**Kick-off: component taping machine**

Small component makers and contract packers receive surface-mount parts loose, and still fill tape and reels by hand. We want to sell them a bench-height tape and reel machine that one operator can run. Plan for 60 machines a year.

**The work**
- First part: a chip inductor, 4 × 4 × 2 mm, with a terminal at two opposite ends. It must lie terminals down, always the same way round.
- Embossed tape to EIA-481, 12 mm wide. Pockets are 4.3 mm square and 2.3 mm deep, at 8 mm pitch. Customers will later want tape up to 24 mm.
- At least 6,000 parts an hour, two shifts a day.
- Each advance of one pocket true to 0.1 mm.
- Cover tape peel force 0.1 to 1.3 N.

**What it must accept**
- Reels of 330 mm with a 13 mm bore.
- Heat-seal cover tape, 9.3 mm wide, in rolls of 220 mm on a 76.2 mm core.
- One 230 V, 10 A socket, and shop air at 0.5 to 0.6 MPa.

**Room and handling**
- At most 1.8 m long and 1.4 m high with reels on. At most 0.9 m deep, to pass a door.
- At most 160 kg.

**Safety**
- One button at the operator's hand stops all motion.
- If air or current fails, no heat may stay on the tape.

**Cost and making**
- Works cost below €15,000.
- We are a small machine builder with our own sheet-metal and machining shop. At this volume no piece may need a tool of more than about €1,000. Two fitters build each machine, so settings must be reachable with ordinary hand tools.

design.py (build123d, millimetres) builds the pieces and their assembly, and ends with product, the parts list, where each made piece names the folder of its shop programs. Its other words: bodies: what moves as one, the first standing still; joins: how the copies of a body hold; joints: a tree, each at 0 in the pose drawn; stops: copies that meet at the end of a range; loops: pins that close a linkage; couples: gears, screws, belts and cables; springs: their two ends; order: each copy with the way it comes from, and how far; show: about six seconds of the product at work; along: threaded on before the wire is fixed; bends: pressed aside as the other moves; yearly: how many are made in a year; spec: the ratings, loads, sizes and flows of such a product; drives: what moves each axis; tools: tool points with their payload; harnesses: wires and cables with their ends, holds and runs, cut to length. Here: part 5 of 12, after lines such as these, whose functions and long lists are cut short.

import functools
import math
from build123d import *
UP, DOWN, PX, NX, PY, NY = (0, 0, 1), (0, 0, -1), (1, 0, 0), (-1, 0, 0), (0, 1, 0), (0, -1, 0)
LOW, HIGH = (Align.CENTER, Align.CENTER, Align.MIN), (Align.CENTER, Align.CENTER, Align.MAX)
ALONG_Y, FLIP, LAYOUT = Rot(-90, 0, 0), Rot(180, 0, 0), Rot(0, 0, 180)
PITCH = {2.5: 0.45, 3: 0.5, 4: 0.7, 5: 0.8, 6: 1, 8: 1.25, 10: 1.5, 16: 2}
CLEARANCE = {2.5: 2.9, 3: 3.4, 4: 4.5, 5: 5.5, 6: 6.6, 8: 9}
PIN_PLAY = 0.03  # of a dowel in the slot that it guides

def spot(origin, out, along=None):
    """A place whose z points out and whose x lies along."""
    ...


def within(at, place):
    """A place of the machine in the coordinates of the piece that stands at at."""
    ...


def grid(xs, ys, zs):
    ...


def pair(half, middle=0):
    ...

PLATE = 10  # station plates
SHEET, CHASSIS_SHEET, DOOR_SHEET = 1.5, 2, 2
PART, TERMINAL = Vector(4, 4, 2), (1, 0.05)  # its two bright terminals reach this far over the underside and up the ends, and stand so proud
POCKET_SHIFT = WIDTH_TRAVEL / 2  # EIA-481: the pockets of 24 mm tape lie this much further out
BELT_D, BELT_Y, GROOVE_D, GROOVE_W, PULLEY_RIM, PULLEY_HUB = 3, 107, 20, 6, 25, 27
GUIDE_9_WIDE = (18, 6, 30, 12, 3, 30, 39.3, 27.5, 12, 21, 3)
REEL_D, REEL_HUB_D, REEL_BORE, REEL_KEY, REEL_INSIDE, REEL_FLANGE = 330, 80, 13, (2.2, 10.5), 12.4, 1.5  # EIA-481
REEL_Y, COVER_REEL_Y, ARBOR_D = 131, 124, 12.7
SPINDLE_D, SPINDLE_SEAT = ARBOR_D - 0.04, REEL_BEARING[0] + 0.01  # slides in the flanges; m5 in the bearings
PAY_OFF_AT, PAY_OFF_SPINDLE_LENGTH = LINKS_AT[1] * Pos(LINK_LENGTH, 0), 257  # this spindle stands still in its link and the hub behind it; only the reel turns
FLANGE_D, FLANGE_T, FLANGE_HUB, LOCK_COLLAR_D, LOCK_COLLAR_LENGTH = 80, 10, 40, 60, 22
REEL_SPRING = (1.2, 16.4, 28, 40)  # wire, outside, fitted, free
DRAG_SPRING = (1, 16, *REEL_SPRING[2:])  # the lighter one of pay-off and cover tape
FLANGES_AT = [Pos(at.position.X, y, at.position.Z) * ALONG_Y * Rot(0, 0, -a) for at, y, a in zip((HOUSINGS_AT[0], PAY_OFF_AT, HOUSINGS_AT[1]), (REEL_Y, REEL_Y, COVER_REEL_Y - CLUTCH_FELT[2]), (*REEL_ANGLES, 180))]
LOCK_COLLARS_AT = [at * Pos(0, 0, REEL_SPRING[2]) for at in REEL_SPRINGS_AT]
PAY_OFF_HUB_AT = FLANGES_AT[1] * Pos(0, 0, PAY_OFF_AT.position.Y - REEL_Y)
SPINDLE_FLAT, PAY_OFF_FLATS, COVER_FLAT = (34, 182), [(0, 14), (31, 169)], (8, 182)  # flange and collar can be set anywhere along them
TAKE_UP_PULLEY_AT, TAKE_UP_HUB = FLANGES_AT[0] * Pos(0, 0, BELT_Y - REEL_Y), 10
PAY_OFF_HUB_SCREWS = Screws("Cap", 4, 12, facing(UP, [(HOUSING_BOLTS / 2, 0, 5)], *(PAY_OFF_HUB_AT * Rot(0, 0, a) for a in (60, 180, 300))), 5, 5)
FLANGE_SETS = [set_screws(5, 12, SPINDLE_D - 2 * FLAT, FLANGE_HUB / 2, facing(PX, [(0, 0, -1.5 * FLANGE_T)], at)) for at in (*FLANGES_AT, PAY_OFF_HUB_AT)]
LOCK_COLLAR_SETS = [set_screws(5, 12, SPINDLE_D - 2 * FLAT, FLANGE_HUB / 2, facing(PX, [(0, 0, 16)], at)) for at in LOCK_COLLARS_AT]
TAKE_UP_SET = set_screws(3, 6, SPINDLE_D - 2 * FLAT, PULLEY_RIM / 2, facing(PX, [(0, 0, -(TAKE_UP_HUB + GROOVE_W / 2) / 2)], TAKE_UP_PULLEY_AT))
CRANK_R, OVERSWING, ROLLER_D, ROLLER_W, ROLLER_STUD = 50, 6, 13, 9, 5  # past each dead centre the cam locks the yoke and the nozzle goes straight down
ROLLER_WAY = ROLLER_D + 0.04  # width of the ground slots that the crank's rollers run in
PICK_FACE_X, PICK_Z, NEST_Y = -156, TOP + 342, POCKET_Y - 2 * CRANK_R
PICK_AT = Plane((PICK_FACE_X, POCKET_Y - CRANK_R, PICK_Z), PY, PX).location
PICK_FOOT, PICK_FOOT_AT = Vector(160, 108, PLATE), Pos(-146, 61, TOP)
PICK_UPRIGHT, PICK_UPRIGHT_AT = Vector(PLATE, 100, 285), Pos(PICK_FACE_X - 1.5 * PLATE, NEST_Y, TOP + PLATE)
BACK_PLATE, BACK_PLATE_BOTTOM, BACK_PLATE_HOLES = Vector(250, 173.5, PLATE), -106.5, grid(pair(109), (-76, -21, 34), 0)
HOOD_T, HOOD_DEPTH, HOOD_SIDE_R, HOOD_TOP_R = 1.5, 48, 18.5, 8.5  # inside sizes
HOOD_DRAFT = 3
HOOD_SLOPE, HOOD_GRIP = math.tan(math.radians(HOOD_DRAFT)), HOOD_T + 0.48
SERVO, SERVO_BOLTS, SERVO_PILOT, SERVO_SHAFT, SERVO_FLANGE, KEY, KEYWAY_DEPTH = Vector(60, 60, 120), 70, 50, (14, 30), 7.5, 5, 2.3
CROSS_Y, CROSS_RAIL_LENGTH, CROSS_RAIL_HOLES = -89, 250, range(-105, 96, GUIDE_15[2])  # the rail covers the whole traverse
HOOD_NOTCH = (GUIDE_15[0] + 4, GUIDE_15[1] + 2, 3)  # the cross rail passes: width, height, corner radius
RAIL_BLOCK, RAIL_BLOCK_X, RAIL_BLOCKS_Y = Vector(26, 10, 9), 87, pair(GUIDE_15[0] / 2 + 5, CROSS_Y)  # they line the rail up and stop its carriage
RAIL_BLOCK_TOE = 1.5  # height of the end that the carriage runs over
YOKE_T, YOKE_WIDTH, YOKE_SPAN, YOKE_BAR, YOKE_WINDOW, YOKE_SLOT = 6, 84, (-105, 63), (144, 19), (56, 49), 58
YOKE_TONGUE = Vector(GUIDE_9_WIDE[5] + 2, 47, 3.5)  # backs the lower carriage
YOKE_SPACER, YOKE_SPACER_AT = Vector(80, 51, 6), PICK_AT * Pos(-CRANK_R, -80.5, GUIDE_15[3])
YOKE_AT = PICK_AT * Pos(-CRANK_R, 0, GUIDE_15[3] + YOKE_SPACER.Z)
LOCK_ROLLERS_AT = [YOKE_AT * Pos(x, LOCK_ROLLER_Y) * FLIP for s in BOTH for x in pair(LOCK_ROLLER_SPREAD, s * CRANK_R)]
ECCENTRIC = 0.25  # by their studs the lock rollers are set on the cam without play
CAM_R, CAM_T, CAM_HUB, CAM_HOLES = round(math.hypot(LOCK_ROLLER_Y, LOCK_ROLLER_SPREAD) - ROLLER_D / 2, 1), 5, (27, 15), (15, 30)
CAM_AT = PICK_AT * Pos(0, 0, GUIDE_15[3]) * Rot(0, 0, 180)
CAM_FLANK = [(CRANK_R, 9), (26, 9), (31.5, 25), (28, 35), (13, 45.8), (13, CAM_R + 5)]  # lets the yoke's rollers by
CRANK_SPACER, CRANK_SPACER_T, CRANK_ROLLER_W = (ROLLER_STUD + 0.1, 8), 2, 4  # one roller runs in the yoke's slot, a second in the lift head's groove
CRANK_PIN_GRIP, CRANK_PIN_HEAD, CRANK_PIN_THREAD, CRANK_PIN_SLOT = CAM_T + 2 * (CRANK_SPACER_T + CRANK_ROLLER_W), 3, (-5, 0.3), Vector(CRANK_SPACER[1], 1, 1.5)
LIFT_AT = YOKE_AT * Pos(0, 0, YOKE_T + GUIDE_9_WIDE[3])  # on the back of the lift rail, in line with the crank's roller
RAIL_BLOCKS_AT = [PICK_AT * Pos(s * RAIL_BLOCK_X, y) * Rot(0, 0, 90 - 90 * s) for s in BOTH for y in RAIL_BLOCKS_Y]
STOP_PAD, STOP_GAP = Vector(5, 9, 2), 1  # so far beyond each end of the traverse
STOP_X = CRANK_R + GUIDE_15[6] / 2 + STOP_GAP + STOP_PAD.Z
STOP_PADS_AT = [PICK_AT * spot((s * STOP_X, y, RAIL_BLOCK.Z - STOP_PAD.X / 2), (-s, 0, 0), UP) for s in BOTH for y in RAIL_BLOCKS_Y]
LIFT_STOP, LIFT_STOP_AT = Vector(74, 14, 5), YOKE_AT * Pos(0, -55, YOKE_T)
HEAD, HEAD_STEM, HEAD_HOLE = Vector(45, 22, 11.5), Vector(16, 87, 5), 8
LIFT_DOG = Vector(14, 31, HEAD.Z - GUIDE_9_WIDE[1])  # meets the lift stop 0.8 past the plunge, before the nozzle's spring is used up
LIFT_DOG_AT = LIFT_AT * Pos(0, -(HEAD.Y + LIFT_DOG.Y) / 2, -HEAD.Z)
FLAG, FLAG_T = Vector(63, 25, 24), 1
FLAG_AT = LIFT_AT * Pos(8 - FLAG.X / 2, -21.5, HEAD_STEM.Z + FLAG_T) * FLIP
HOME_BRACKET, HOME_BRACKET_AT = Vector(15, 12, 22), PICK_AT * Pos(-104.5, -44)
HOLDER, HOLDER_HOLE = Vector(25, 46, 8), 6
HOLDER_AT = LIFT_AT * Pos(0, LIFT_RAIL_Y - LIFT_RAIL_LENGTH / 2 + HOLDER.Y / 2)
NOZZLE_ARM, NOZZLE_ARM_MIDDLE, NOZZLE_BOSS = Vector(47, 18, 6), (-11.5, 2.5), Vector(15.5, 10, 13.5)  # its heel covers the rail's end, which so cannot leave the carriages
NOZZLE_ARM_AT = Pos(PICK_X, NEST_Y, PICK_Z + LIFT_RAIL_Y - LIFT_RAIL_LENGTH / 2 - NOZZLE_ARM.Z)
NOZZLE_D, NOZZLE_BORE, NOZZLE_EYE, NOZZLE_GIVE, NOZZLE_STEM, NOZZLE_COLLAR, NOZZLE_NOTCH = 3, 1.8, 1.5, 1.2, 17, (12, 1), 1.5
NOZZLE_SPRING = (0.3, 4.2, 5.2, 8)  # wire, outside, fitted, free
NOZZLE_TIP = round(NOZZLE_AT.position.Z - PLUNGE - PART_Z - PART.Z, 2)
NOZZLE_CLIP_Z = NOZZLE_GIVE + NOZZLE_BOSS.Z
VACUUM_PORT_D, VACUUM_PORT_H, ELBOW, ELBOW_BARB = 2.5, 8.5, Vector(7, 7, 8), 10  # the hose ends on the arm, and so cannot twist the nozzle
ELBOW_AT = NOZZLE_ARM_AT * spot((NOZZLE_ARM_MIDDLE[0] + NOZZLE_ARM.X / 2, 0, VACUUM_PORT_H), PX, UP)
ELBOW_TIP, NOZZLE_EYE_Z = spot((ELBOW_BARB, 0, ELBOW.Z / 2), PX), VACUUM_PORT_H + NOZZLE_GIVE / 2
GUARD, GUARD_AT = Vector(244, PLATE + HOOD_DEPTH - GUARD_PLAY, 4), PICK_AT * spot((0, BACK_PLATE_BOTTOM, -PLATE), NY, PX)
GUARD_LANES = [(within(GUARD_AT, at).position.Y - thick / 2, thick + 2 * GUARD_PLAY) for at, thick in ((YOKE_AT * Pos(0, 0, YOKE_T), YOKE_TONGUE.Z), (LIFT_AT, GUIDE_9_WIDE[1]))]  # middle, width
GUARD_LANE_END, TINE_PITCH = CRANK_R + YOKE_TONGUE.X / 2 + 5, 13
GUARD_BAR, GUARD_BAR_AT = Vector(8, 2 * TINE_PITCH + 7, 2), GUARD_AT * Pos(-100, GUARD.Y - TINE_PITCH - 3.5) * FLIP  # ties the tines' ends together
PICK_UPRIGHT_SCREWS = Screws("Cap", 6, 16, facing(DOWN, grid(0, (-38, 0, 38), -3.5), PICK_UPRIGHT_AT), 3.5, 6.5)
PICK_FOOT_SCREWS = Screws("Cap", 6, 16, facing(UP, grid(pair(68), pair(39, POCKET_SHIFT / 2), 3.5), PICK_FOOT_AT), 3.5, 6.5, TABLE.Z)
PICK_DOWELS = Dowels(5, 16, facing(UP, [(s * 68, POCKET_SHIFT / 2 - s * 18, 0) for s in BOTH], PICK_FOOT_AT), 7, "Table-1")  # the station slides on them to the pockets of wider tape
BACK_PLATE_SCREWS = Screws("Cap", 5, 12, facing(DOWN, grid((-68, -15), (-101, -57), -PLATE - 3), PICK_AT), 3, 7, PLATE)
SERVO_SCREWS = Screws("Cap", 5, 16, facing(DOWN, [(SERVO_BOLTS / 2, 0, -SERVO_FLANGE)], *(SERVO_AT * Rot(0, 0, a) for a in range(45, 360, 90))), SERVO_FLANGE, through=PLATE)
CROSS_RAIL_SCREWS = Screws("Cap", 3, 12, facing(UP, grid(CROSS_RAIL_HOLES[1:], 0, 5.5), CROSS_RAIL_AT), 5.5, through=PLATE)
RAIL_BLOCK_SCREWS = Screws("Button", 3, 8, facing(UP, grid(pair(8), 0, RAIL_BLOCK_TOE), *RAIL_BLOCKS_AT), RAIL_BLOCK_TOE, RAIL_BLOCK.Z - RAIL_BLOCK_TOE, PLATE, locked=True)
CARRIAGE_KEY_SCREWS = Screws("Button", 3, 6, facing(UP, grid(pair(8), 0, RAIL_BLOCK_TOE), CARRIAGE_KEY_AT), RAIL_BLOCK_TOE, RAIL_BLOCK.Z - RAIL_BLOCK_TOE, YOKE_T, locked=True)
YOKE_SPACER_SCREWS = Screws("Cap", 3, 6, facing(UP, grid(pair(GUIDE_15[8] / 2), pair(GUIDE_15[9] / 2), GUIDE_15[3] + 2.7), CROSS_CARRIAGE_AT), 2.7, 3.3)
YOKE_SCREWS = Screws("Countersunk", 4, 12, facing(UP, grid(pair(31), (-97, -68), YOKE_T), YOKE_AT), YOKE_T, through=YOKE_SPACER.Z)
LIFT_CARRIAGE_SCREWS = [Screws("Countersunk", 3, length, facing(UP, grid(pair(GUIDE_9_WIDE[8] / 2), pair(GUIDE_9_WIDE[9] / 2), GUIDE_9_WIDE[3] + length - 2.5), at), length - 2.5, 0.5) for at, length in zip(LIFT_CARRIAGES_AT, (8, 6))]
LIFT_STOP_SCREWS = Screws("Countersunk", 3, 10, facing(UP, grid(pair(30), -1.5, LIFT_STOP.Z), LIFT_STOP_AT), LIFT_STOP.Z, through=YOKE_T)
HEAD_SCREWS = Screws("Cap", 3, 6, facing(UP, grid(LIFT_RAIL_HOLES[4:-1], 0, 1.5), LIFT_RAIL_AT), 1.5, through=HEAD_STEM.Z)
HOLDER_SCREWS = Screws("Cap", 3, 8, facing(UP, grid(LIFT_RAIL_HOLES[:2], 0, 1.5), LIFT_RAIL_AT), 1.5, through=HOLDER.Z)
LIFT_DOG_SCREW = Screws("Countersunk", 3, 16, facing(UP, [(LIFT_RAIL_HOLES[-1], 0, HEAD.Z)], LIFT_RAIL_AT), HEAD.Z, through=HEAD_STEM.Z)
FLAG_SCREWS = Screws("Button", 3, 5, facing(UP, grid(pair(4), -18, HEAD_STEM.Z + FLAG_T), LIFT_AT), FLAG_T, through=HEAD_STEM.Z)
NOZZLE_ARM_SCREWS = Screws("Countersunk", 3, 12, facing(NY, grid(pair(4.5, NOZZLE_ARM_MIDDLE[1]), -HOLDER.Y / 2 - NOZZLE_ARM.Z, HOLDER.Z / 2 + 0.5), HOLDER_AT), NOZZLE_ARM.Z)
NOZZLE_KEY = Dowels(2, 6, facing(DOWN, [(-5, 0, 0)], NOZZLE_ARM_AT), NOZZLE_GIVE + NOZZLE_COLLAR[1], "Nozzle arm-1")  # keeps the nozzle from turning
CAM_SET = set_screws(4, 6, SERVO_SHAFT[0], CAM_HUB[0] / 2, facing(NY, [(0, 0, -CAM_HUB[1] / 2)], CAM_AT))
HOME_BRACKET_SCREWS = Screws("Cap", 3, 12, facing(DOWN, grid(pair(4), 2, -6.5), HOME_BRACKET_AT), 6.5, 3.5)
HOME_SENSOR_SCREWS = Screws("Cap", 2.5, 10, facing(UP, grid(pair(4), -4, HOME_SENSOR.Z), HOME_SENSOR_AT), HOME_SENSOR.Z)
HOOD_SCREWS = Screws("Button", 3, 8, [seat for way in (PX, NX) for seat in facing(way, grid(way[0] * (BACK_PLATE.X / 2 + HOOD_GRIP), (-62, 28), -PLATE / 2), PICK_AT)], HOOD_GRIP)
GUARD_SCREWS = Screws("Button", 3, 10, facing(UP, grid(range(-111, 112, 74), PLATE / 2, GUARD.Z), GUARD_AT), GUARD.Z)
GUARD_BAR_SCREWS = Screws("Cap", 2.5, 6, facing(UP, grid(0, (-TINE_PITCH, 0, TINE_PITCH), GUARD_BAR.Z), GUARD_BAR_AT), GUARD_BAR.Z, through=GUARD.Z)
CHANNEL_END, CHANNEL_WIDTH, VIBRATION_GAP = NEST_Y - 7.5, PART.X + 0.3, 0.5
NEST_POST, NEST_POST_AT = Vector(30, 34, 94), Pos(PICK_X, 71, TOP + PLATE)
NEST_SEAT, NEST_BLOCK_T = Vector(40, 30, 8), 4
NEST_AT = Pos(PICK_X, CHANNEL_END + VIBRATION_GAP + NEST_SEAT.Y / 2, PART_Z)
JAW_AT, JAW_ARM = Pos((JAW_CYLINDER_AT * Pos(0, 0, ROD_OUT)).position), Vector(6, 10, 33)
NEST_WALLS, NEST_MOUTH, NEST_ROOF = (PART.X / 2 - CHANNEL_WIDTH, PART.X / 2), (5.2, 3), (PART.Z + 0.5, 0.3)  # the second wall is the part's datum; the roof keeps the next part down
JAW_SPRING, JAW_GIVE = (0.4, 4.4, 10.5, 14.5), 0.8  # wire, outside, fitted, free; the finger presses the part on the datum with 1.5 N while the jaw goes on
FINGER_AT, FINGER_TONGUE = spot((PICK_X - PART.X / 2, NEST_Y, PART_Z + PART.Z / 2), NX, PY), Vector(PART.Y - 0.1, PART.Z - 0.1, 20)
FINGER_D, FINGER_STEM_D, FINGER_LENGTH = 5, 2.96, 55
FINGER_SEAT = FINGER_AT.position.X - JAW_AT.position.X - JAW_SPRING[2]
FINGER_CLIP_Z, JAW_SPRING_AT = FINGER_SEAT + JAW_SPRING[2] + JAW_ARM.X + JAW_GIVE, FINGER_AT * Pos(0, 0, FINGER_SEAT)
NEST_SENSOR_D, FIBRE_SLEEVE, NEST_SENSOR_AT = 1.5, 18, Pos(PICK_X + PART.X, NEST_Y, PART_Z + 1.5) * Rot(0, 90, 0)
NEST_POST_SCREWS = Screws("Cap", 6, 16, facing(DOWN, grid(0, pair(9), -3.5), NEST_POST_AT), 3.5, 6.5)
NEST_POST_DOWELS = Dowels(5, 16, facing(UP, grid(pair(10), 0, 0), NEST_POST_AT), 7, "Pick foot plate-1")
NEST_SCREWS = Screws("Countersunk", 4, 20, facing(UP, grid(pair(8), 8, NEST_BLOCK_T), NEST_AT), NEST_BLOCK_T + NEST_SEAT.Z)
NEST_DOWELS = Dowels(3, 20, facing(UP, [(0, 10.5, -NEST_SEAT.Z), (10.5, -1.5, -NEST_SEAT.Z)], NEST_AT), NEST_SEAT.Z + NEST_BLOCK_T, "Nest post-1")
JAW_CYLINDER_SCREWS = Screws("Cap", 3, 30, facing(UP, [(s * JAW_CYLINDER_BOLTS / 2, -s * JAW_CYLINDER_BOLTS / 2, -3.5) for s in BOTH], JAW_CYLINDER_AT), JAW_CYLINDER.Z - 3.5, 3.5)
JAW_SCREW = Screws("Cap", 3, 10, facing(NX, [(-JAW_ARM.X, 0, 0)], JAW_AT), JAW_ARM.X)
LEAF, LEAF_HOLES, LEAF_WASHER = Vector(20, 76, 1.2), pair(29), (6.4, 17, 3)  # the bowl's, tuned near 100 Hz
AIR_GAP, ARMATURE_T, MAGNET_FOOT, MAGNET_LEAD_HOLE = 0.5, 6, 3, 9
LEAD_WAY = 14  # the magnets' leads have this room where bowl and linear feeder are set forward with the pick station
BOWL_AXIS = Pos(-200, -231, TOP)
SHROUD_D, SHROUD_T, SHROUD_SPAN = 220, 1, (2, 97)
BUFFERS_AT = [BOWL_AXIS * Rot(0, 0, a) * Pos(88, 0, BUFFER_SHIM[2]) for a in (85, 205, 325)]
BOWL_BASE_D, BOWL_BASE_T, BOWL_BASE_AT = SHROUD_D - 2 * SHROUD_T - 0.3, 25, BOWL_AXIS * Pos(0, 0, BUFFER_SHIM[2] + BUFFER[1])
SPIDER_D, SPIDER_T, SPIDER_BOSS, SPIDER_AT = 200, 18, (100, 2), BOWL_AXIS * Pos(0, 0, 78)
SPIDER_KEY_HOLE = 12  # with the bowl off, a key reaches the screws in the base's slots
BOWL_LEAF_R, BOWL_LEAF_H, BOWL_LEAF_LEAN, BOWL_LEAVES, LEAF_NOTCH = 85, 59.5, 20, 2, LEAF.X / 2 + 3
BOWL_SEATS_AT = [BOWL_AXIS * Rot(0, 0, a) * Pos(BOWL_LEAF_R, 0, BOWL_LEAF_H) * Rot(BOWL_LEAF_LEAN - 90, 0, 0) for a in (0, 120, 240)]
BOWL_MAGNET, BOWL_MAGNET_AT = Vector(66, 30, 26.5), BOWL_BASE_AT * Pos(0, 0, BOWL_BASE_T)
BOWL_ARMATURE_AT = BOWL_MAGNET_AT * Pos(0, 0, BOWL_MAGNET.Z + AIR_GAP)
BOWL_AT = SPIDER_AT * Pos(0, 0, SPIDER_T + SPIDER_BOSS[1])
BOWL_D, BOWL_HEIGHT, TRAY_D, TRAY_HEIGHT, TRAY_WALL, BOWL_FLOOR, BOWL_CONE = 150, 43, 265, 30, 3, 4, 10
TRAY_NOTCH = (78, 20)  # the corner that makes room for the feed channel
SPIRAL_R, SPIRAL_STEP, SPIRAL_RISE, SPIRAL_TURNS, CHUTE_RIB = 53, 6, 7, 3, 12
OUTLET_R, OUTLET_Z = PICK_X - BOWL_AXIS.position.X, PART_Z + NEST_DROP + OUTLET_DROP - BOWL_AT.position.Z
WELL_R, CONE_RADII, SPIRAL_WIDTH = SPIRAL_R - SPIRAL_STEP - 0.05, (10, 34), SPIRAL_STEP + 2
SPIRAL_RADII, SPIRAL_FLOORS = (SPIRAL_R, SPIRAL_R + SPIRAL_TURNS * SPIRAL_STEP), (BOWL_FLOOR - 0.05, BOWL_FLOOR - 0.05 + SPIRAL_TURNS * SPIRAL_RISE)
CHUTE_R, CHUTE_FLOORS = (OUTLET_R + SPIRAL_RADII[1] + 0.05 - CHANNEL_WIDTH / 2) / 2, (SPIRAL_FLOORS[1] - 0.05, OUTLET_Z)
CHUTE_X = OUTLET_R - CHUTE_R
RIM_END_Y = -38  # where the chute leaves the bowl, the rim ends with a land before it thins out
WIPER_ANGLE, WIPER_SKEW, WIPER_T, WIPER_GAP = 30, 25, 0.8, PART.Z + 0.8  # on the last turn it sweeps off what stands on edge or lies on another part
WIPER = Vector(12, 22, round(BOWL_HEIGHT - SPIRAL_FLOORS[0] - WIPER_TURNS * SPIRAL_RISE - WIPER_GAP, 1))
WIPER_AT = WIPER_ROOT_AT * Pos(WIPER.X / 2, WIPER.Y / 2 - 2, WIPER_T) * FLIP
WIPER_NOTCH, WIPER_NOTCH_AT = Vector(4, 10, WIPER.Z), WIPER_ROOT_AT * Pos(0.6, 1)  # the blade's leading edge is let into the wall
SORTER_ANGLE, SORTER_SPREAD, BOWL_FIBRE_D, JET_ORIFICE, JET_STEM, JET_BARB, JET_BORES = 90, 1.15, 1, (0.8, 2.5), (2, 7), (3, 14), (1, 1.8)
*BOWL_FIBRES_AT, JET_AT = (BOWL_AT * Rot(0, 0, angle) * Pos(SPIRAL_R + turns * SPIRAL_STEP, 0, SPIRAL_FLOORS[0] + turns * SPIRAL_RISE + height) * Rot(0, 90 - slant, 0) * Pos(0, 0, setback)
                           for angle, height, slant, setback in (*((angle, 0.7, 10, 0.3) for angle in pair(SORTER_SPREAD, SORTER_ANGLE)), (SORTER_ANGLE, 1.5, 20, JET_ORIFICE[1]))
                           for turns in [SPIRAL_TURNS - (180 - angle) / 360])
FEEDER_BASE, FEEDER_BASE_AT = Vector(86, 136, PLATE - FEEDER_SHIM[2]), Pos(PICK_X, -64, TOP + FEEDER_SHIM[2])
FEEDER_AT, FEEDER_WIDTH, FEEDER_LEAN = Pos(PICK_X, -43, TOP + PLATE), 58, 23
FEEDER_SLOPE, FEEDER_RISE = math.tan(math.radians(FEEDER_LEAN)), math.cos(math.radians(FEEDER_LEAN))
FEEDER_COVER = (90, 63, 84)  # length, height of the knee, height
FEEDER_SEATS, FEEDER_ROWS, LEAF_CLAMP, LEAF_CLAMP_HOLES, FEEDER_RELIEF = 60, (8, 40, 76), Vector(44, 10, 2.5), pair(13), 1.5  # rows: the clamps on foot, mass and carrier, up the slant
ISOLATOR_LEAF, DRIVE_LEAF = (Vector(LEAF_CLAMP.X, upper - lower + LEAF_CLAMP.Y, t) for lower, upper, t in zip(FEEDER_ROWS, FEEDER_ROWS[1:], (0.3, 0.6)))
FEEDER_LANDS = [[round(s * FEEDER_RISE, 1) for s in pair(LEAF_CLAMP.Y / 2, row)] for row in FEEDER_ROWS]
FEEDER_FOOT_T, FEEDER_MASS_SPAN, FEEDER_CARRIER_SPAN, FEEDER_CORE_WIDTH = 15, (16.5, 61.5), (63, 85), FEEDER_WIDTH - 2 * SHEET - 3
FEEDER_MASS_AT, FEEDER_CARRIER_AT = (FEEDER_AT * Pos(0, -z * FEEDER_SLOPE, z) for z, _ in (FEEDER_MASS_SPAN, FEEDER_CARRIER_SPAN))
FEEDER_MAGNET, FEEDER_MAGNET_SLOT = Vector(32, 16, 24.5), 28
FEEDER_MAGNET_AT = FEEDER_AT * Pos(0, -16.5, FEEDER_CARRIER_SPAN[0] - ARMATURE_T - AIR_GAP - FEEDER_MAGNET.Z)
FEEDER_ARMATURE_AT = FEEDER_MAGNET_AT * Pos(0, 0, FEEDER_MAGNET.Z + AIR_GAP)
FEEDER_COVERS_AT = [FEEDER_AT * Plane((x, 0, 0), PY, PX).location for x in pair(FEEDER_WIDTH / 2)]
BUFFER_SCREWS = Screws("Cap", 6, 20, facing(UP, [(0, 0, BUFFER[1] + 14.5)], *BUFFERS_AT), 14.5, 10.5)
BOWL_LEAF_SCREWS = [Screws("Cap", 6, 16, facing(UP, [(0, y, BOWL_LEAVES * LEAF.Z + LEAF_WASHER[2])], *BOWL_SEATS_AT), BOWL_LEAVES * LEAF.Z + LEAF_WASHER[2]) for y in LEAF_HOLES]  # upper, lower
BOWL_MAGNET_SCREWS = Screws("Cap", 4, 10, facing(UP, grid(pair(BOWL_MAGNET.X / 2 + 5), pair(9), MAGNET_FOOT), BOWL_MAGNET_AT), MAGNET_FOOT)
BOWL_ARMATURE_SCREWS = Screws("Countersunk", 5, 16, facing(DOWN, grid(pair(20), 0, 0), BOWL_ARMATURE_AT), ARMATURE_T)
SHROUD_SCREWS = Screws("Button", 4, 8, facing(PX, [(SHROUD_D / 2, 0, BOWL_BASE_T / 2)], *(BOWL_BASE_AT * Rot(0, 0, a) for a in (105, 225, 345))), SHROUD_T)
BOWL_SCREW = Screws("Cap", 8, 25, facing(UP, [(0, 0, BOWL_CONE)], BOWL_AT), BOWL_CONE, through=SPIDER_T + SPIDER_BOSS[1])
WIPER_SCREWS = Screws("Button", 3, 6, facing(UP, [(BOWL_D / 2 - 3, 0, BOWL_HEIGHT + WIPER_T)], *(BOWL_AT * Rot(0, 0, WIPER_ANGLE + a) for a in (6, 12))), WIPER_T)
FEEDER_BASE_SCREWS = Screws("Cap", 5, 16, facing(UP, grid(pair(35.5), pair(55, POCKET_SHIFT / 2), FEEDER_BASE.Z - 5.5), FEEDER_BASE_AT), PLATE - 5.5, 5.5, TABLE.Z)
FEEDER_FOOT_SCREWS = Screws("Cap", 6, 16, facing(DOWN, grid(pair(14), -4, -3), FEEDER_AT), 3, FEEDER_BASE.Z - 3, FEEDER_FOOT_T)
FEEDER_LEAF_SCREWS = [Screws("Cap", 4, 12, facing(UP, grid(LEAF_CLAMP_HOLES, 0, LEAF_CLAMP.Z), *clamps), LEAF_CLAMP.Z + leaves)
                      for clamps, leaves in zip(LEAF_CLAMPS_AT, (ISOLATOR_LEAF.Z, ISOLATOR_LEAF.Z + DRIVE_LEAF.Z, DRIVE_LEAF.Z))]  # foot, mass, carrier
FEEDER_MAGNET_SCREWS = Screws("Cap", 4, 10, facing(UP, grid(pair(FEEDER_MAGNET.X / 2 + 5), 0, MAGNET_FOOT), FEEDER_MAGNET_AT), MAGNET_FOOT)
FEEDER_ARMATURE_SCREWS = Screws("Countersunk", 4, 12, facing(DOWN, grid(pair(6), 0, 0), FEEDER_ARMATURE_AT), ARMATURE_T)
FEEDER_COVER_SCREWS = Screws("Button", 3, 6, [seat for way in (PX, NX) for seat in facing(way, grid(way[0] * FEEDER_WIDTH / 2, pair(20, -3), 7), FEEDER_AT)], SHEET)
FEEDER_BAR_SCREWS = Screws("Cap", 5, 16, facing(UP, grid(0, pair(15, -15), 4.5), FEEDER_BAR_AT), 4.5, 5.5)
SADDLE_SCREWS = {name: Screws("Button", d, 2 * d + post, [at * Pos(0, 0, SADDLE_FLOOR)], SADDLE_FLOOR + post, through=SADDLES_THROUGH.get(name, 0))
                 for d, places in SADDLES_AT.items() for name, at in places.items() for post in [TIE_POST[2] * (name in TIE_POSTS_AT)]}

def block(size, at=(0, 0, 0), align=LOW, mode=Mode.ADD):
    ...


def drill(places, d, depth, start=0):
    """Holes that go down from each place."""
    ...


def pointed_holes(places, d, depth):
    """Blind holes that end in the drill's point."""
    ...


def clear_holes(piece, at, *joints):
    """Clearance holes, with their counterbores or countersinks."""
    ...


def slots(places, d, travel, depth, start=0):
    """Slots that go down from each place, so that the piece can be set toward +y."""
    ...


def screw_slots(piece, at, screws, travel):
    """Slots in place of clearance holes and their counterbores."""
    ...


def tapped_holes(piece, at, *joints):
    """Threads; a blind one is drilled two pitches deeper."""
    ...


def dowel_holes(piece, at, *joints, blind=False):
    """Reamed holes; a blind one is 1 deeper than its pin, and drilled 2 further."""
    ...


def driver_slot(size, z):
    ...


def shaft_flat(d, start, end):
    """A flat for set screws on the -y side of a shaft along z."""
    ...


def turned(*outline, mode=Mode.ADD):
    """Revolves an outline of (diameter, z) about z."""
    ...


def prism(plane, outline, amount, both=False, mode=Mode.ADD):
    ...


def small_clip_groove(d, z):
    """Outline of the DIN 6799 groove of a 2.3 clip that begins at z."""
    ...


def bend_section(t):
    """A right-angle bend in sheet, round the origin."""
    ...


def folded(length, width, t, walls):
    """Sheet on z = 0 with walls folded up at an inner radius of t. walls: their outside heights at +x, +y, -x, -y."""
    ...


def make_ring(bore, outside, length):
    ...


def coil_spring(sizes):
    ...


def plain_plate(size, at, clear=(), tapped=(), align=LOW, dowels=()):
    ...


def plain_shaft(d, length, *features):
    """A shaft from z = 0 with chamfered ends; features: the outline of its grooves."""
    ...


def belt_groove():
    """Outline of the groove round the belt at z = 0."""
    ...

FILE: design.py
def make_pay_off_spindle():
    with BuildPart() as spindle:
        plain_shaft(SPINDLE_D, PAY_OFF_SPINDLE_LENGTH)
        for ends in PAY_OFF_FLATS:
            shaft_flat(SPINDLE_D, *ends)
    return spindle.part


@functools.cache
def make_reel_flange():
    with BuildPart() as flange:
        turned((0, -2 * FLANGE_T), (FLANGE_HUB, -2 * FLANGE_T), (FLANGE_HUB, -FLANGE_T), (FLANGE_D, -FLANGE_T), (FLANGE_D, 0), (0, 0))
        Hole(ARBOR_D / 2)
        tapped_holes(flange, FLANGES_AT[0], FLANGE_SETS[0])
    return flange.part


def make_pay_off_hub():
    with BuildPart() as hub:
        add(make_reel_flange())
        tapped_holes(hub, PAY_OFF_HUB_AT, PAY_OFF_HUB_SCREWS)
    return hub.part


def make_take_up_pulley():
    with BuildPart() as pulley:
        turned((0, -TAKE_UP_HUB), (PULLEY_RIM, -TAKE_UP_HUB), *belt_groove(), (0, GROOVE_W / 2 + 1))
        Hole(ARBOR_D / 2)
        tapped_holes(pulley, TAKE_UP_PULLEY_AT, TAKE_UP_SET)
    return pulley.part


def make_pressure_disc():
    return make_ring(REEL_BORE, FLANGE_D, FLANGE_T)


def make_reel_spring():
    return coil_spring(REEL_SPRING)


def make_drag_spring():
    return coil_spring(DRAG_SPRING)


@functools.cache
def make_lock_collar():
    with BuildPart() as collar:
        turned((0, 0), (LOCK_COLLAR_D, 0), (LOCK_COLLAR_D, FLANGE_T), (FLANGE_HUB, FLANGE_T), (FLANGE_HUB, LOCK_COLLAR_LENGTH), (0, LOCK_COLLAR_LENGTH))
        Hole(ARBOR_D / 2)
        tapped_holes(collar, LOCK_COLLARS_AT[0], LOCK_COLLAR_SETS[0])
    return collar.part


# ================================================================ Pick-and-place unit
def make_pick_foot():
    with BuildPart() as foot:
        add(plain_plate(PICK_FOOT, PICK_FOOT_AT, [PICK_UPRIGHT_SCREWS, NEST_POST_SCREWS], [SADDLE_SCREWS["jaw foot"]], dowels=[NEST_POST_DOWELS]))
        screw_slots(foot, PICK_FOOT_AT, PICK_FOOT_SCREWS, POCKET_SHIFT)
        slots([within(PICK_FOOT_AT, seat) for seat in PICK_DOWELS.seats], PICK_DOWELS.d + PIN_PLAY, POCKET_SHIFT, PLATE, -PLATE)
    return foot.part


def make_pick_upright():
    return plain_plate(PICK_UPRIGHT, PICK_UPRIGHT_AT, [BACK_PLATE_SCREWS], [PICK_UPRIGHT_SCREWS, *SADDLE_SCREWS.values()])


def make_back_plate():
    with BuildPart() as plate:
        block(BACK_PLATE, (0, BACK_PLATE_BOTTOM + BACK_PLATE.Y / 2), HIGH)
        fillet(plate.edges().filter_by(Axis.Z).group_by(Axis.Y)[-1], HOOD_TOP_R)
        Hole(SERVO_PILOT / 2 + 0.01)  # pilot of a 60 servo flange
        drill(BACK_PLATE_HOLES, 4.2, PLATE)
        clear_holes(plate, PICK_AT, HOME_BRACKET_SCREWS)
        tapped_holes(plate, PICK_AT, BACK_PLATE_SCREWS, SERVO_SCREWS, CROSS_RAIL_SCREWS, RAIL_BLOCK_SCREWS, HOOD_SCREWS, GUARD_SCREWS)
    return plate.part


def hood_form(grow, back=PLATE):
    """The room inside the cover before its lower end is trimmed off, or with grow its outside."""
    flare, bottom = grow + back * HOOD_SLOPE, BACK_PLATE_BOTTOM - 20
    with BuildPart() as form:
        with BuildSketch(Plane.XY.offset(-back)), Locations((0, bottom)):
            Rectangle(BACK_PLATE.X + 2 * flare, BACK_PLATE_BOTTOM + BACK_PLATE.Y + flare - bottom, align=(Align.CENTER, Align.MIN))
        extrude(amount=back + HOOD_DEPTH + grow, taper=HOOD_DRAFT)
        fillet(form.edges().filter_by(Axis.Y).group_by(Axis.Z)[-1], HOOD_SIDE_R + grow)
        fillet([edge for end in (0, -1) for edge in form.faces().sort_by(Axis.Y)[end].edges().sort_by(Axis.Z)[1:]], HOOD_TOP_R + grow)
    return form.part


def make_hood():
    width, height, corner = HOOD_NOTCH
    with BuildPart() as hood:
        add(hood_form(HOOD_T))
        add(hood_form(0), mode=Mode.SUBTRACT)
        split(bisect_by=Plane.ZX.offset(BACK_PLATE_BOTTOM - GUARD.Z))
        with BuildSketch(Plane.YZ), Locations((CROSS_Y, -PLATE)):
            RectangleRounded(width, 2 * (PLATE + height), corner)
        extrude(amount=-BACK_PLATE.X, mode=Mode.SUBTRACT)
        clear_holes(hood, PICK_AT, HOOD_SCREWS)
    return hood.part


def make_finger_guard():
    with BuildPart() as guard:
        with BuildSketch() as outline:
            Rectangle(GUARD.X, GUARD.Y, align=(Align.CENTER, Align.MIN))
            fillet(outline.vertices().group_by(Axis.Y)[-1], HOOD_SIDE_R)
            fillet(outline.vertices().group_by(Axis.Y)[0], 2)
            for y, width in GUARD_LANES:  # for the yoke's tongue and the lift rail, too narrow for a finger
                with Locations((GUARD_LANE_END - GUARD.X / 2, y)):
                    SlotOverall(GUARD.X, width, mode=Mode.SUBTRACT)
        extrude(amount=GUARD.Z)
        clear_holes(guard, GUARD_AT, GUARD_SCREWS)
        tapped_holes(guard, GUARD_AT, GUARD_BAR_SCREWS)
    return guard.part


def make_guard_bar():
    return plain_plate(GUARD_BAR, GUARD_BAR_AT, [GUARD_BAR_SCREWS])


def make_rail_block():
    with BuildPart() as key:
        add(plain_plate(RAIL_BLOCK, RAIL_BLOCKS_AT[0], [RAIL_BLOCK_SCREWS]))
        block(RAIL_BLOCK, (STOP_X - RAIL_BLOCK_X - RAIL_BLOCK.X / 2, 0, RAIL_BLOCK_TOE), mode=Mode.SUBTRACT)
    return key.part


def make_stop_pad():
    return plain_plate(STOP_PAD, STOP_PADS_AT[0])

def make_crank_cam():
    with BuildPart() as cam:
        with BuildSketch() as outline:
            Circle(CAM_R)
            Polygon(*CAM_FLANK, (-CAM_R - 5, CAM_R + 5), (-CAM_R - 5, -CAM_R - 5), *[(x, -y) for x, y in CAM_FLANK[::-1]], align=None, mode=Mode.INTERSECT)
            with Locations((CRANK_R / 2, 0)):
                SlotCenterToCenter(CRANK_R, 2 * CAM_FLANK[0][1])
            fillet(outline.vertices().filter_by_position(Axis.X, 20, 35), 5)
            with PolarLocations(CAM_HOLES[1], 3, 120, 180):
                Circle(CAM_HOLES[0] / 2, mode=Mode.SUBTRACT)
        extrude(amount=CAM_T)
        Cylinder(CAM_HUB[0] / 2, CAM_HUB[1], align=HIGH)
        Hole(SERVO_SHAFT[0] / 2)
        block((SERVO_SHAFT[0] / 2 + KEYWAY_DEPTH, KEY, 2 * SERVO_SHAFT[1]), align=(Align.MIN, Align.CENTER, Align.CENTER), mode=Mode.SUBTRACT)  # DIN 6885 keyway
        drill([(CRANK_R, 0, CAM_T)], ROLLER_STUD, CAM_T)
        tapped_holes(cam, CAM_AT, CAM_SET)
    return cam.part


def make_crank_spacer():
    return make_ring(*CRANK_SPACER, CRANK_SPACER_T)


def make_crank_pin():
    (tip, end), seat, head, top = CRANK_PIN_THREAD, ROLLER_STUD - 0.01, CRANK_SPACER[1], CRANK_PIN_GRIP + CRANK_PIN_HEAD
    with BuildPart() as pin:
        turned((0, tip), (ROLLER_STUD - 1, tip), (ROLLER_STUD, tip + 0.5), (ROLLER_STUD, end), (3.9, end), (3.9, end + 1.5), (seat, end + 1.5), (seat, CRANK_PIN_GRIP), (head, CRANK_PIN_GRIP), (head, top), (0, top))
        driver_slot(CRANK_PIN_SLOT, top)
    return pin.part


def make_yoke_spacer():
    return plain_plate(YOKE_SPACER, YOKE_SPACER_AT, [YOKE_SPACER_SCREWS], [YOKE_SCREWS])


def make_yoke():
    (bottom, top), hanging = YOKE_SPAN, (Align.CENTER, Align.MAX)
    with BuildPart() as yoke:
        with BuildSketch() as outline:
            with Locations((0, top)):
                Rectangle(YOKE_WIDTH, top - bottom, align=hanging)
                Rectangle(*YOKE_BAR, align=hanging)
            with Locations((0, bottom)):
                Rectangle(YOKE_TONGUE.X, YOKE_TONGUE.Y, align=hanging)
            fillet([v for v in outline.vertices() if v.Y > 0 or abs(v.X) < YOKE_TONGUE.X], 4)
            RectangleRounded(*YOKE_WINDOW, 6, align=hanging, mode=Mode.SUBTRACT)  # here the roller leaves the slot
            with Locations((0, (YOKE_SLOT - ROLLER_D) / 2)):
                SlotOverall(YOKE_SLOT + ROLLER_D, ROLLER_WAY, rotation=90, mode=Mode.SUBTRACT)
        extrude(amount=YOKE_T)
        block((YOKE_WIDTH, YOKE_TONGUE.Y, YOKE_T - YOKE_TONGUE.Z), (0, bottom - YOKE_TONGUE.Y / 2), mode=Mode.SUBTRACT)
        drill([within(YOKE_AT, at) * Pos(ECCENTRIC, 0) for at in LOCK_ROLLERS_AT], ROLLER_STUD, YOKE_T)
        clear_holes(yoke, YOKE_AT, YOKE_SCREWS, *LIFT_CARRIAGE_SCREWS)
        tapped_holes(yoke, YOKE_AT, CARRIAGE_KEY_SCREWS, LIFT_STOP_SCREWS)
    return yoke.part


def make_lift_stop():
    with BuildPart() as stop:
        with BuildSketch():
            Rectangle(LIFT_STOP.X, LIFT_STOP.Y)
            with Locations((0, 1 - LIFT_STOP.Y / 2)):
                RectangleRounded(GUIDE_9_WIDE[5] + 5, LIFT_STOP.Y, 2, mode=Mode.SUBTRACT)
        extrude(amount=LIFT_STOP.Z)
        clear_holes(stop, LIFT_STOP_AT, LIFT_STOP_SCREWS)
    return stop.part


def make_lift_dog():
    return plain_plate(LIFT_DOG, LIFT_DOG_AT, [LIFT_DOG_SCREW])


def make_lift_head():
    side = [(HEAD_STEM.X / 2, -HEAD_STEM.Y), (HEAD_STEM.X / 2, -26), (HEAD.X / 2, -HEAD.Y / 2), (HEAD.X / 2, HEAD.Y / 2)]
    with BuildPart() as head:
        with BuildSketch() as outline:
            Polygon(*side, *[(-x, y) for x, y in side[::-1]], align=None)
            fillet(outline.vertices().filter_by_position(Axis.Y, -HEAD_STEM.Y, -HEAD.Y), 3)
        extrude(amount=HEAD_STEM.Z)
        Box(*HEAD, align=HIGH)
        Box(HEAD.X, ROLLER_WAY, HEAD.Z, align=HIGH, mode=Mode.SUBTRACT)  # groove for the crank's roller
        drill(grid((-15, 0, 15), 0, HEAD_STEM.Z) + grid(0, (-72, -61), HEAD_STEM.Z), HEAD_HOLE, HEAD_STEM.Z)
        tapped_holes(head, LIFT_AT, HEAD_SCREWS, LIFT_DOG_SCREW, FLAG_SCREWS)
    return head.part


def make_home_flag():
    with BuildPart() as flag:
        folded(FLAG.X, FLAG.Y, FLAG_T, (0, 0, FLAG.Z, 0))
        clear_holes(flag, FLAG_AT, FLAG_SCREWS)
    return flag.part


def make_home_bracket():
    return plain_plate(HOME_BRACKET, HOME_BRACKET_AT, tapped=[HOME_BRACKET_SCREWS, HOME_SENSOR_SCREWS])


def make_nozzle_holder():
    with BuildPart() as holder:
        Box(*HOLDER, align=LOW)
        drill([(0, 8, HOLDER.Z)], HOLDER_HOLE, HOLDER.Z)
        tapped_holes(holder, HOLDER_AT, HOLDER_SCREWS, NOZZLE_ARM_SCREWS)
    return holder.part


def make_nozzle_arm():
    port = within(NOZZLE_ARM_AT, ELBOW_AT)
    with BuildPart() as arm:
        block(NOZZLE_ARM, NOZZLE_ARM_MIDDLE)
        block(NOZZLE_BOSS, (port.position.X - NOZZLE_BOSS.X / 2, 0))
        Hole(NOZZLE_D / 2)
        drill([FLIP], NOZZLE_SPRING[1] + 0.4, NOZZLE_SPRING[2] - NOZZLE_GIVE)
        drill([port], 5, 4.5)
        drill([port], 5 - PITCH[5], 6.5)
        drill([port], VACUUM_PORT_D, port.position.X)
        clear_holes(arm, NOZZLE_ARM_AT, NOZZLE_ARM_SCREWS)
        dowel_holes(arm, NOZZLE_ARM_AT, NOZZLE_KEY)
    return arm.part


def make_nozzle():
    d, (rim, thick) = NOZZLE_D - 0.04, NOZZLE_COLLAR
    with BuildPart() as nozzle:
        turned((0, -NOZZLE_TIP), (d, -NOZZLE_TIP), (d, -thick), (rim, -thick), (rim, 0), (d, 0), *small_clip_groove(d, NOZZLE_CLIP_Z), (d, NOZZLE_STEM - 0.3), (d - 0.6, NOZZLE_STEM), (0, NOZZLE_STEM))
        drill([Pos(0, 0, -NOZZLE_TIP) * FLIP], NOZZLE_BORE, NOZZLE_TIP + NOZZLE_EYE_Z + 1)
        drill([spot((NOZZLE_D, 0, NOZZLE_EYE_Z), PX)], NOZZLE_EYE, NOZZLE_D)
        with BuildSketch(), Locations((-rim / 2, 0)):
            SlotCenterToCenter(2 * NOZZLE_NOTCH, NOZZLE_KEY.d + PIN_PLAY)
        extrude(amount=-thick, mode=Mode.SUBTRACT)
    return nozzle.part


def make_nozzle_spring():
    return coil_spring(NOZZLE_SPRING)


# ================================================================ Pick nest
def make_nest_post():
    with BuildPart() as post:
        add(plain_plate(NEST_POST, NEST_POST_AT, tapped=[NEST_POST_SCREWS, NEST_SCREWS, JAW_CYLINDER_SCREWS]))
        dowel_holes(post, NEST_POST_AT, NEST_DOWELS, NEST_POST_DOWELS, blind=True)
    return post.part


def make_nest_seat():
    return plain_plate(NEST_SEAT, NEST_AT, [NEST_SCREWS], align=HIGH, dowels=[NEST_DOWELS])


def make_nest_block():
    part_y, mouth = NEST_Y - NEST_AT.position.Y, -NEST_SEAT.Y / 2
    (loose, datum), (flare, lead), (roof, clear) = NEST_WALLS, NEST_MOUTH, NEST_ROOF
    stop = part_y + PART.Y / 2  # the first part stops on the end wall
    with BuildPart() as nest:
        Box(NEST_SEAT.X, NEST_SEAT.Y, NEST_BLOCK_T, align=LOW)
        prism(Plane.XY, [(-flare / 2, mouth), (flare / 2, mouth), (datum, mouth + lead), (datum, stop), (loose, stop), (loose, mouth + lead)], roof, mode=Mode.SUBTRACT)
        block((CHANNEL_WIDTH, PART.Y + clear, NEST_BLOCK_T), (datum, stop), (Align.MAX, Align.MAX, Align.MIN), Mode.SUBTRACT)
        block((NEST_SEAT.X / 2, PART.Y, PART.Z), (-NEST_SEAT.X / 4, part_y), mode=Mode.SUBTRACT)  # way of the jaw's finger
        drill([within(NEST_AT, NEST_SENSOR_AT) * FLIP], NEST_SENSOR_D, NEST_SEAT.X / 2, -PART.X)  # the fibre looks at the part
        clear_holes(nest, NEST_AT, NEST_SCREWS)
        dowel_holes(nest, NEST_AT, NEST_DOWELS)
    return nest.part


def make_nest_jaw():
    with BuildPart() as jaw:
        block(JAW_ARM, (-JAW_ARM.X / 2, 0, -JAW_ARM.Y / 2))
        drill([within(JAW_AT, FINGER_AT) * FLIP], 3.2, FINGER_LENGTH)
        clear_holes(jaw, JAW_AT, JAW_SCREW)
    return jaw.part


def make_jaw_finger():
    d, tongue = FINGER_STEM_D, FINGER_TONGUE.Z
    with BuildPart() as finger:
        turned((0, tongue), (FINGER_D, tongue), (FINGER_D, FINGER_SEAT), (d, FINGER_SEAT), *small_clip_groove(d, FINGER_CLIP_Z), (d, FINGER_LENGTH - 0.3), (d - 0.6, FINGER_LENGTH), (0, FINGER_LENGTH))
        Box(*FINGER_TONGUE, align=LOW)
    return finger.part


def make_jaw_spring():
    return coil_spring(JAW_SPRING)


# ================================================================ Feeders
def make_leaf_spring():
    with BuildPart() as leaf:
        Box(*LEAF, align=LOW)
        drill(grid(0, LEAF_HOLES, LEAF.Z), CLEARANCE[6], LEAF.Z)
    return leaf.part


def feeder_leaf(size):
    with BuildPart() as leaf:
        Box(*size, align=LOW)
        drill(grid(LEAF_CLAMP_HOLES, pair((size.Y - LEAF_CLAMP.Y) / 2), size.Z), CLEARANCE[4], size.Z)
    return leaf.part


def make_drive_leaf():
    return feeder_leaf(DRIVE_LEAF)


def make_isolator_leaf():
    return feeder_leaf(ISOLATOR_LEAF)


def make_leaf_clamp():
    with BuildPart() as clamp:
        Box(*LEAF_CLAMP, align=LOW)
        drill(grid(LEAF_CLAMP_HOLES, 0, LEAF_CLAMP.Z), CLEARANCE[4], LEAF_CLAMP.Z)
    return clamp.part


def leaf_seats(at):
    """Three slanted notches, open along the way of their screws."""
    for seat in BOWL_SEATS_AT:
        block((60, 200, 100), within(at, seat) * Pos(-LEAF_NOTCH, 0), (Align.MIN, Align.CENTER, Align.MIN), Mode.SUBTRACT)


def make_bowl_base():
    with BuildPart() as base:
        Cylinder(BOWL_BASE_D / 2, BOWL_BASE_T, align=LOW)
        leaf_seats(BOWL_BASE_AT)
        Hole(LEAD_WAY / 2)
        screw_slots(base, BOWL_BASE_AT, BUFFER_SCREWS, POCKET_SHIFT)
        tapped_holes(base, BOWL_BASE_AT, BOWL_LEAF_SCREWS[1], BOWL_MAGNET_SCREWS, SHROUD_SCREWS)
    return base.part


def make_bowl_spider():
    with BuildPart() as spider:
        Cylinder(SPIDER_D / 2, SPIDER_T, align=LOW)
        Cylinder(SPIDER_BOSS[0] / 2, SPIDER_T + SPIDER_BOSS[1], align=LOW)
        leaf_seats(SPIDER_AT)
        drill([(p.X, p.Y - POCKET_SHIFT / 2, SPIDER_T) for at in BUFFERS_AT for p in [within(SPIDER_AT, at).position]], SPIDER_KEY_HOLE, SPIDER_T)
        tapped_holes(spider, SPIDER_AT, BOWL_LEAF_SCREWS[0], BOWL_ARMATURE_SCREWS, BOWL_SCREW)
    return spider.part


def make_bowl_armature():
    return plain_plate((BOWL_MAGNET.X, BOWL_MAGNET.Y, ARMATURE_T), BOWL_ARMATURE_AT, [BOWL_ARMATURE_SCREWS])


def make_bowl_shroud():
    with BuildPart() as shroud:
        with BuildSketch(Plane.XY.offset(SHROUD_SPAN[0])):
            Circle(SHROUD_D / 2)
            Circle(SHROUD_D / 2 - SHROUD_T, mode=Mode.SUBTRACT)
        extrude(amount=SHROUD_SPAN[1] - SHROUD_SPAN[0])
        clear_holes(shroud, BOWL_AXIS, SHROUD_SCREWS)
    return shroud.part


def ramp(centre, start, radii, floors, width):
    """The room over half a turn of track, anticlockwise from the angle start: its outer wall and floor run from the first value to the second."""
    sections = []
    for k in range(13):
        r, z = (a + (b - a) * k / 12 for a, b in (radii, floors))
        corners = [(r - width, 0, z), (r, 0, z), (r, 0, BOWL_HEIGHT + 1), (r - width, 0, BOWL_HEIGHT + 1)]
        sections.append(Pos(centre, 0) * Rot(0, 0, start + 15 * k) * Wire.make_polygon(corners))
    return Solid.make_loft(sections)


def make_bowl():
    with BuildPart() as bowl:
        with BuildSketch():
            Circle(TRAY_D / 2)
            with Locations(TRAY_NOTCH):
                RectangleRounded(TRAY_D, TRAY_D, 5.5, align=(Align.MIN, Align.MIN), mode=Mode.SUBTRACT)
        extrude(amount=TRAY_HEIGHT)
        with BuildSketch(Plane.XY.offset(BOWL_FLOOR)) as tray:  # catches what spills
            Circle(TRAY_D / 2 - TRAY_WALL)
            Circle(BOWL_D / 2, mode=Mode.SUBTRACT)
            with Locations((TRAY_NOTCH[0] - TRAY_WALL - 3, 0)):
                Rectangle(TRAY_D, TRAY_D, align=(Align.MIN, Align.MIN), mode=Mode.SUBTRACT)
            with BuildLine():
                edge = CenterArc((CHUTE_X, 0), CHUTE_R + CHUTE_RIB / 2 - 1, 180, 180)
                Line(edge @ 0, edge @ 1)
            make_face(mode=Mode.SUBTRACT)  # the land that carries the chute
            fillet([v for v in tray.vertices() if v.X > 0], 5.5)
        extrude(amount=TRAY_HEIGHT, mode=Mode.SUBTRACT)
        Cylinder(BOWL_D / 2, BOWL_HEIGHT, align=LOW)
        turned((0, BOWL_CONE), (2 * CONE_RADII[0], BOWL_CONE), (2 * CONE_RADII[1], BOWL_FLOOR), (2 * WELL_R, BOWL_FLOOR), (2 * WELL_R, BOWL_HEIGHT), (0, BOWL_HEIGHT), mode=Mode.SUBTRACT)
        for half in range(-2, 2 * SPIRAL_TURNS):  # after one level turn the track climbs outward at its full width
            turns = (half / 2, (half + 1) / 2)
            add(ramp(0, 180 * (half + 1), [SPIRAL_R + n * SPIRAL_STEP for n in turns], [SPIRAL_FLOORS[0] + max(n, 0) * SPIRAL_RISE for n in turns], SPIRAL_WIDTH), mode=Mode.SUBTRACT)
        add(ramp(CHUTE_X, 180, [CHUTE_R + CHANNEL_WIDTH / 2] * 2, CHUTE_FLOORS, CHANNEL_WIDTH), mode=Mode.SUBTRACT)  # one part wide: a second row falls back
        with BuildSketch(Plane.XY.offset(TRAY_HEIGHT)):  # the rim's end
            with Locations((0, RIM_END_Y)):
                Rectangle(BOWL_D, BOWL_D, align=Align.MAX)
            with Locations((CHUTE_X, 0)):
                Circle(CHUTE_R, mode=Mode.SUBTRACT)
        extrude(amount=BOWL_HEIGHT, mode=Mode.SUBTRACT)
        block((CHANNEL_WIDTH, TRAY_NOTCH[1], TRAY_HEIGHT), (OUTLET_R, TRAY_NOTCH[1] / 2, OUTLET_Z), mode=Mode.SUBTRACT)
        with BuildSketch(within(BOWL_AT, WIPER_NOTCH_AT)):
            SlotOverall(WIPER_NOTCH.Y, WIPER_NOTCH.X, rotation=90)
        extrude(amount=-WIPER_NOTCH.Z, mode=Mode.SUBTRACT)
        drill([within(BOWL_AT, at) * FLIP for at in BOWL_FIBRES_AT], BOWL_FIBRE_D, JET_STEM[1] + 1, -1)
        shoulder = within(BOWL_AT, JET_AT) * Pos(0, 0, JET_STEM[1])
        pointed_holes([shoulder], *JET_STEM)
        drill([shoulder], JET_ORIFICE[0], JET_STEM[1] + JET_ORIFICE[1] + 1)
        clear_holes(bowl, BOWL_AT, BOWL_SCREW)
        tapped_holes(bowl, BOWL_AT, WIPER_SCREWS)
    return bowl.part


def make_bowl_wiper():
    with BuildPart() as wiper:
        folded(WIPER.X, WIPER.Y, WIPER_T, (0, 0, WIPER.Z, 0))
        clear_holes(wiper, WIPER_AT, WIPER_SCREWS)
    return wiper.part


def make_reject_jet():
    (hole, reach), (barb, length), (bore, way_in) = JET_STEM, JET_BARB, JET_BORES
    with BuildPart() as jet:  # the hose is pushed on its thick end
        turned((bore, 0), (hole - 0.04, 0), (hole - 0.04, reach), (barb, reach), (barb, length - 1), (barb - 0.6, length), (way_in, length), (way_in, reach + 1), (bore, reach + 0.8))
    return jet.part


def make_feeder_base():
    with BuildPart() as base:
        add(plain_plate(FEEDER_BASE, FEEDER_BASE_AT, [FEEDER_FOOT_SCREWS]))
        screw_slots(base, FEEDER_BASE_AT, FEEDER_BASE_SCREWS, POCKET_SHIFT)
        drill([(0, within(FEEDER_BASE_AT, FEEDER_MAGNET_AT).position.Y, FEEDER_BASE.Z)], LEAD_WAY, FEEDER_BASE.Z)
    return base.part


def leaning_block(width, span, land, length=FEEDER_SEATS):
    """A block whose two ends lean like the leaves that are screwed to them. Outside the land they fall away, and the leaves bend freely. span, land: heights over the feeder's base."""
    rows = [(z - span[0], length / 2 - FEEDER_RELIEF * (z not in land)) for z in sorted({*span, *land})]
    prism(Plane.YZ, [(s * half - z * FEEDER_SLOPE, z) for s in (1, -1) for z, half in rows[::s]], width / 2, both=True)


def make_feeder_foot():
    with BuildPart() as foot:
        leaning_block(FEEDER_WIDTH - 2 * SHEET, (0, FEEDER_FOOT_T), (0, FEEDER_LANDS[0][1]), FEEDER_SEATS + 2 * DRIVE_LEAF.Z / FEEDER_RISE)
        drill([(0, within(FEEDER_AT, FEEDER_MAGNET_AT).position.Y, FEEDER_FOOT_T)], LEAD_WAY, FEEDER_FOOT_T)
        tapped_holes(foot, FEEDER_AT, FEEDER_FOOT_SCREWS, FEEDER_LEAF_SCREWS[0], FEEDER_COVER_SCREWS)
    return foot.part


def make_feeder_mass():
    magnet = within(FEEDER_MASS_AT, FEEDER_MAGNET_AT)
    with BuildPart() as mass:
        leaning_block(FEEDER_CORE_WIDTH, FEEDER_MASS_SPAN, FEEDER_LANDS[1])
        block((FEEDER_CORE_WIDTH, FEEDER_MAGNET_SLOT, FEEDER_MASS_SPAN[1]), magnet, mode=Mode.SUBTRACT)
        drill([magnet], MAGNET_LEAD_HOLE, magnet.position.Z)
        tapped_holes(mass, FEEDER_MASS_AT, FEEDER_LEAF_SCREWS[1], FEEDER_MAGNET_SCREWS)
    return mass.part


def make_feeder_carrier():
    with BuildPart() as carrier:
        leaning_block(FEEDER_CORE_WIDTH, FEEDER_CARRIER_SPAN, (FEEDER_LANDS[2][0], FEEDER_CARRIER_SPAN[1]))
        tapped_holes(carrier, FEEDER_CARRIER_AT, FEEDER_LEAF_SCREWS[2], FEEDER_ARMATURE_SCREWS, FEEDER_BAR_SCREWS)
    return carrier.part


def make_feeder_armature():
    return plain_plate((FEEDER_MAGNET.X, FEEDER_MAGNET.Y, ARMATURE_T), FEEDER_ARMATURE_AT, [FEEDER_ARMATURE_SCREWS])


@functools.cache
def make_right_feeder_cover():
    length, knee, height = FEEDER_COVER
    half, lean = length / 2 - 2 * SHEET, knee * FEEDER_SLOPE
    outline = [(-half, 0), (half, 0), (half - lean, knee), (half - lean, height), (-half - lean, height), (-half - lean, knee)]
    with BuildPart() as cover:
        prism(Plane.XY, outline, SHEET)
        for k in (2, 5, 0):  # the folded ends of the two covers meet in the middle; none above the hollow knee
            edge = Vector(outline[k - 1]) - Vector(outline[k])
            along = edge.normalized()
            with BuildSketch(Plane(Vector(*outline[k], 2 * SHEET) + along * SHEET, (-along.Y, along.X, 0), along)) as section:
                with Locations((SHEET, 0)):
                    Rectangle(SHEET, FEEDER_WIDTH / 2 - 2 * SHEET - 0.25, align=(Align.MIN, Align.MIN))
                add(bend_section(SHEET))
            extrude(section.sketch, edge.length - 2 * SHEET)
        clear_holes(cover, FEEDER_COVERS_AT[0], FEEDER_COVER_SCREWS)
    return cover.part
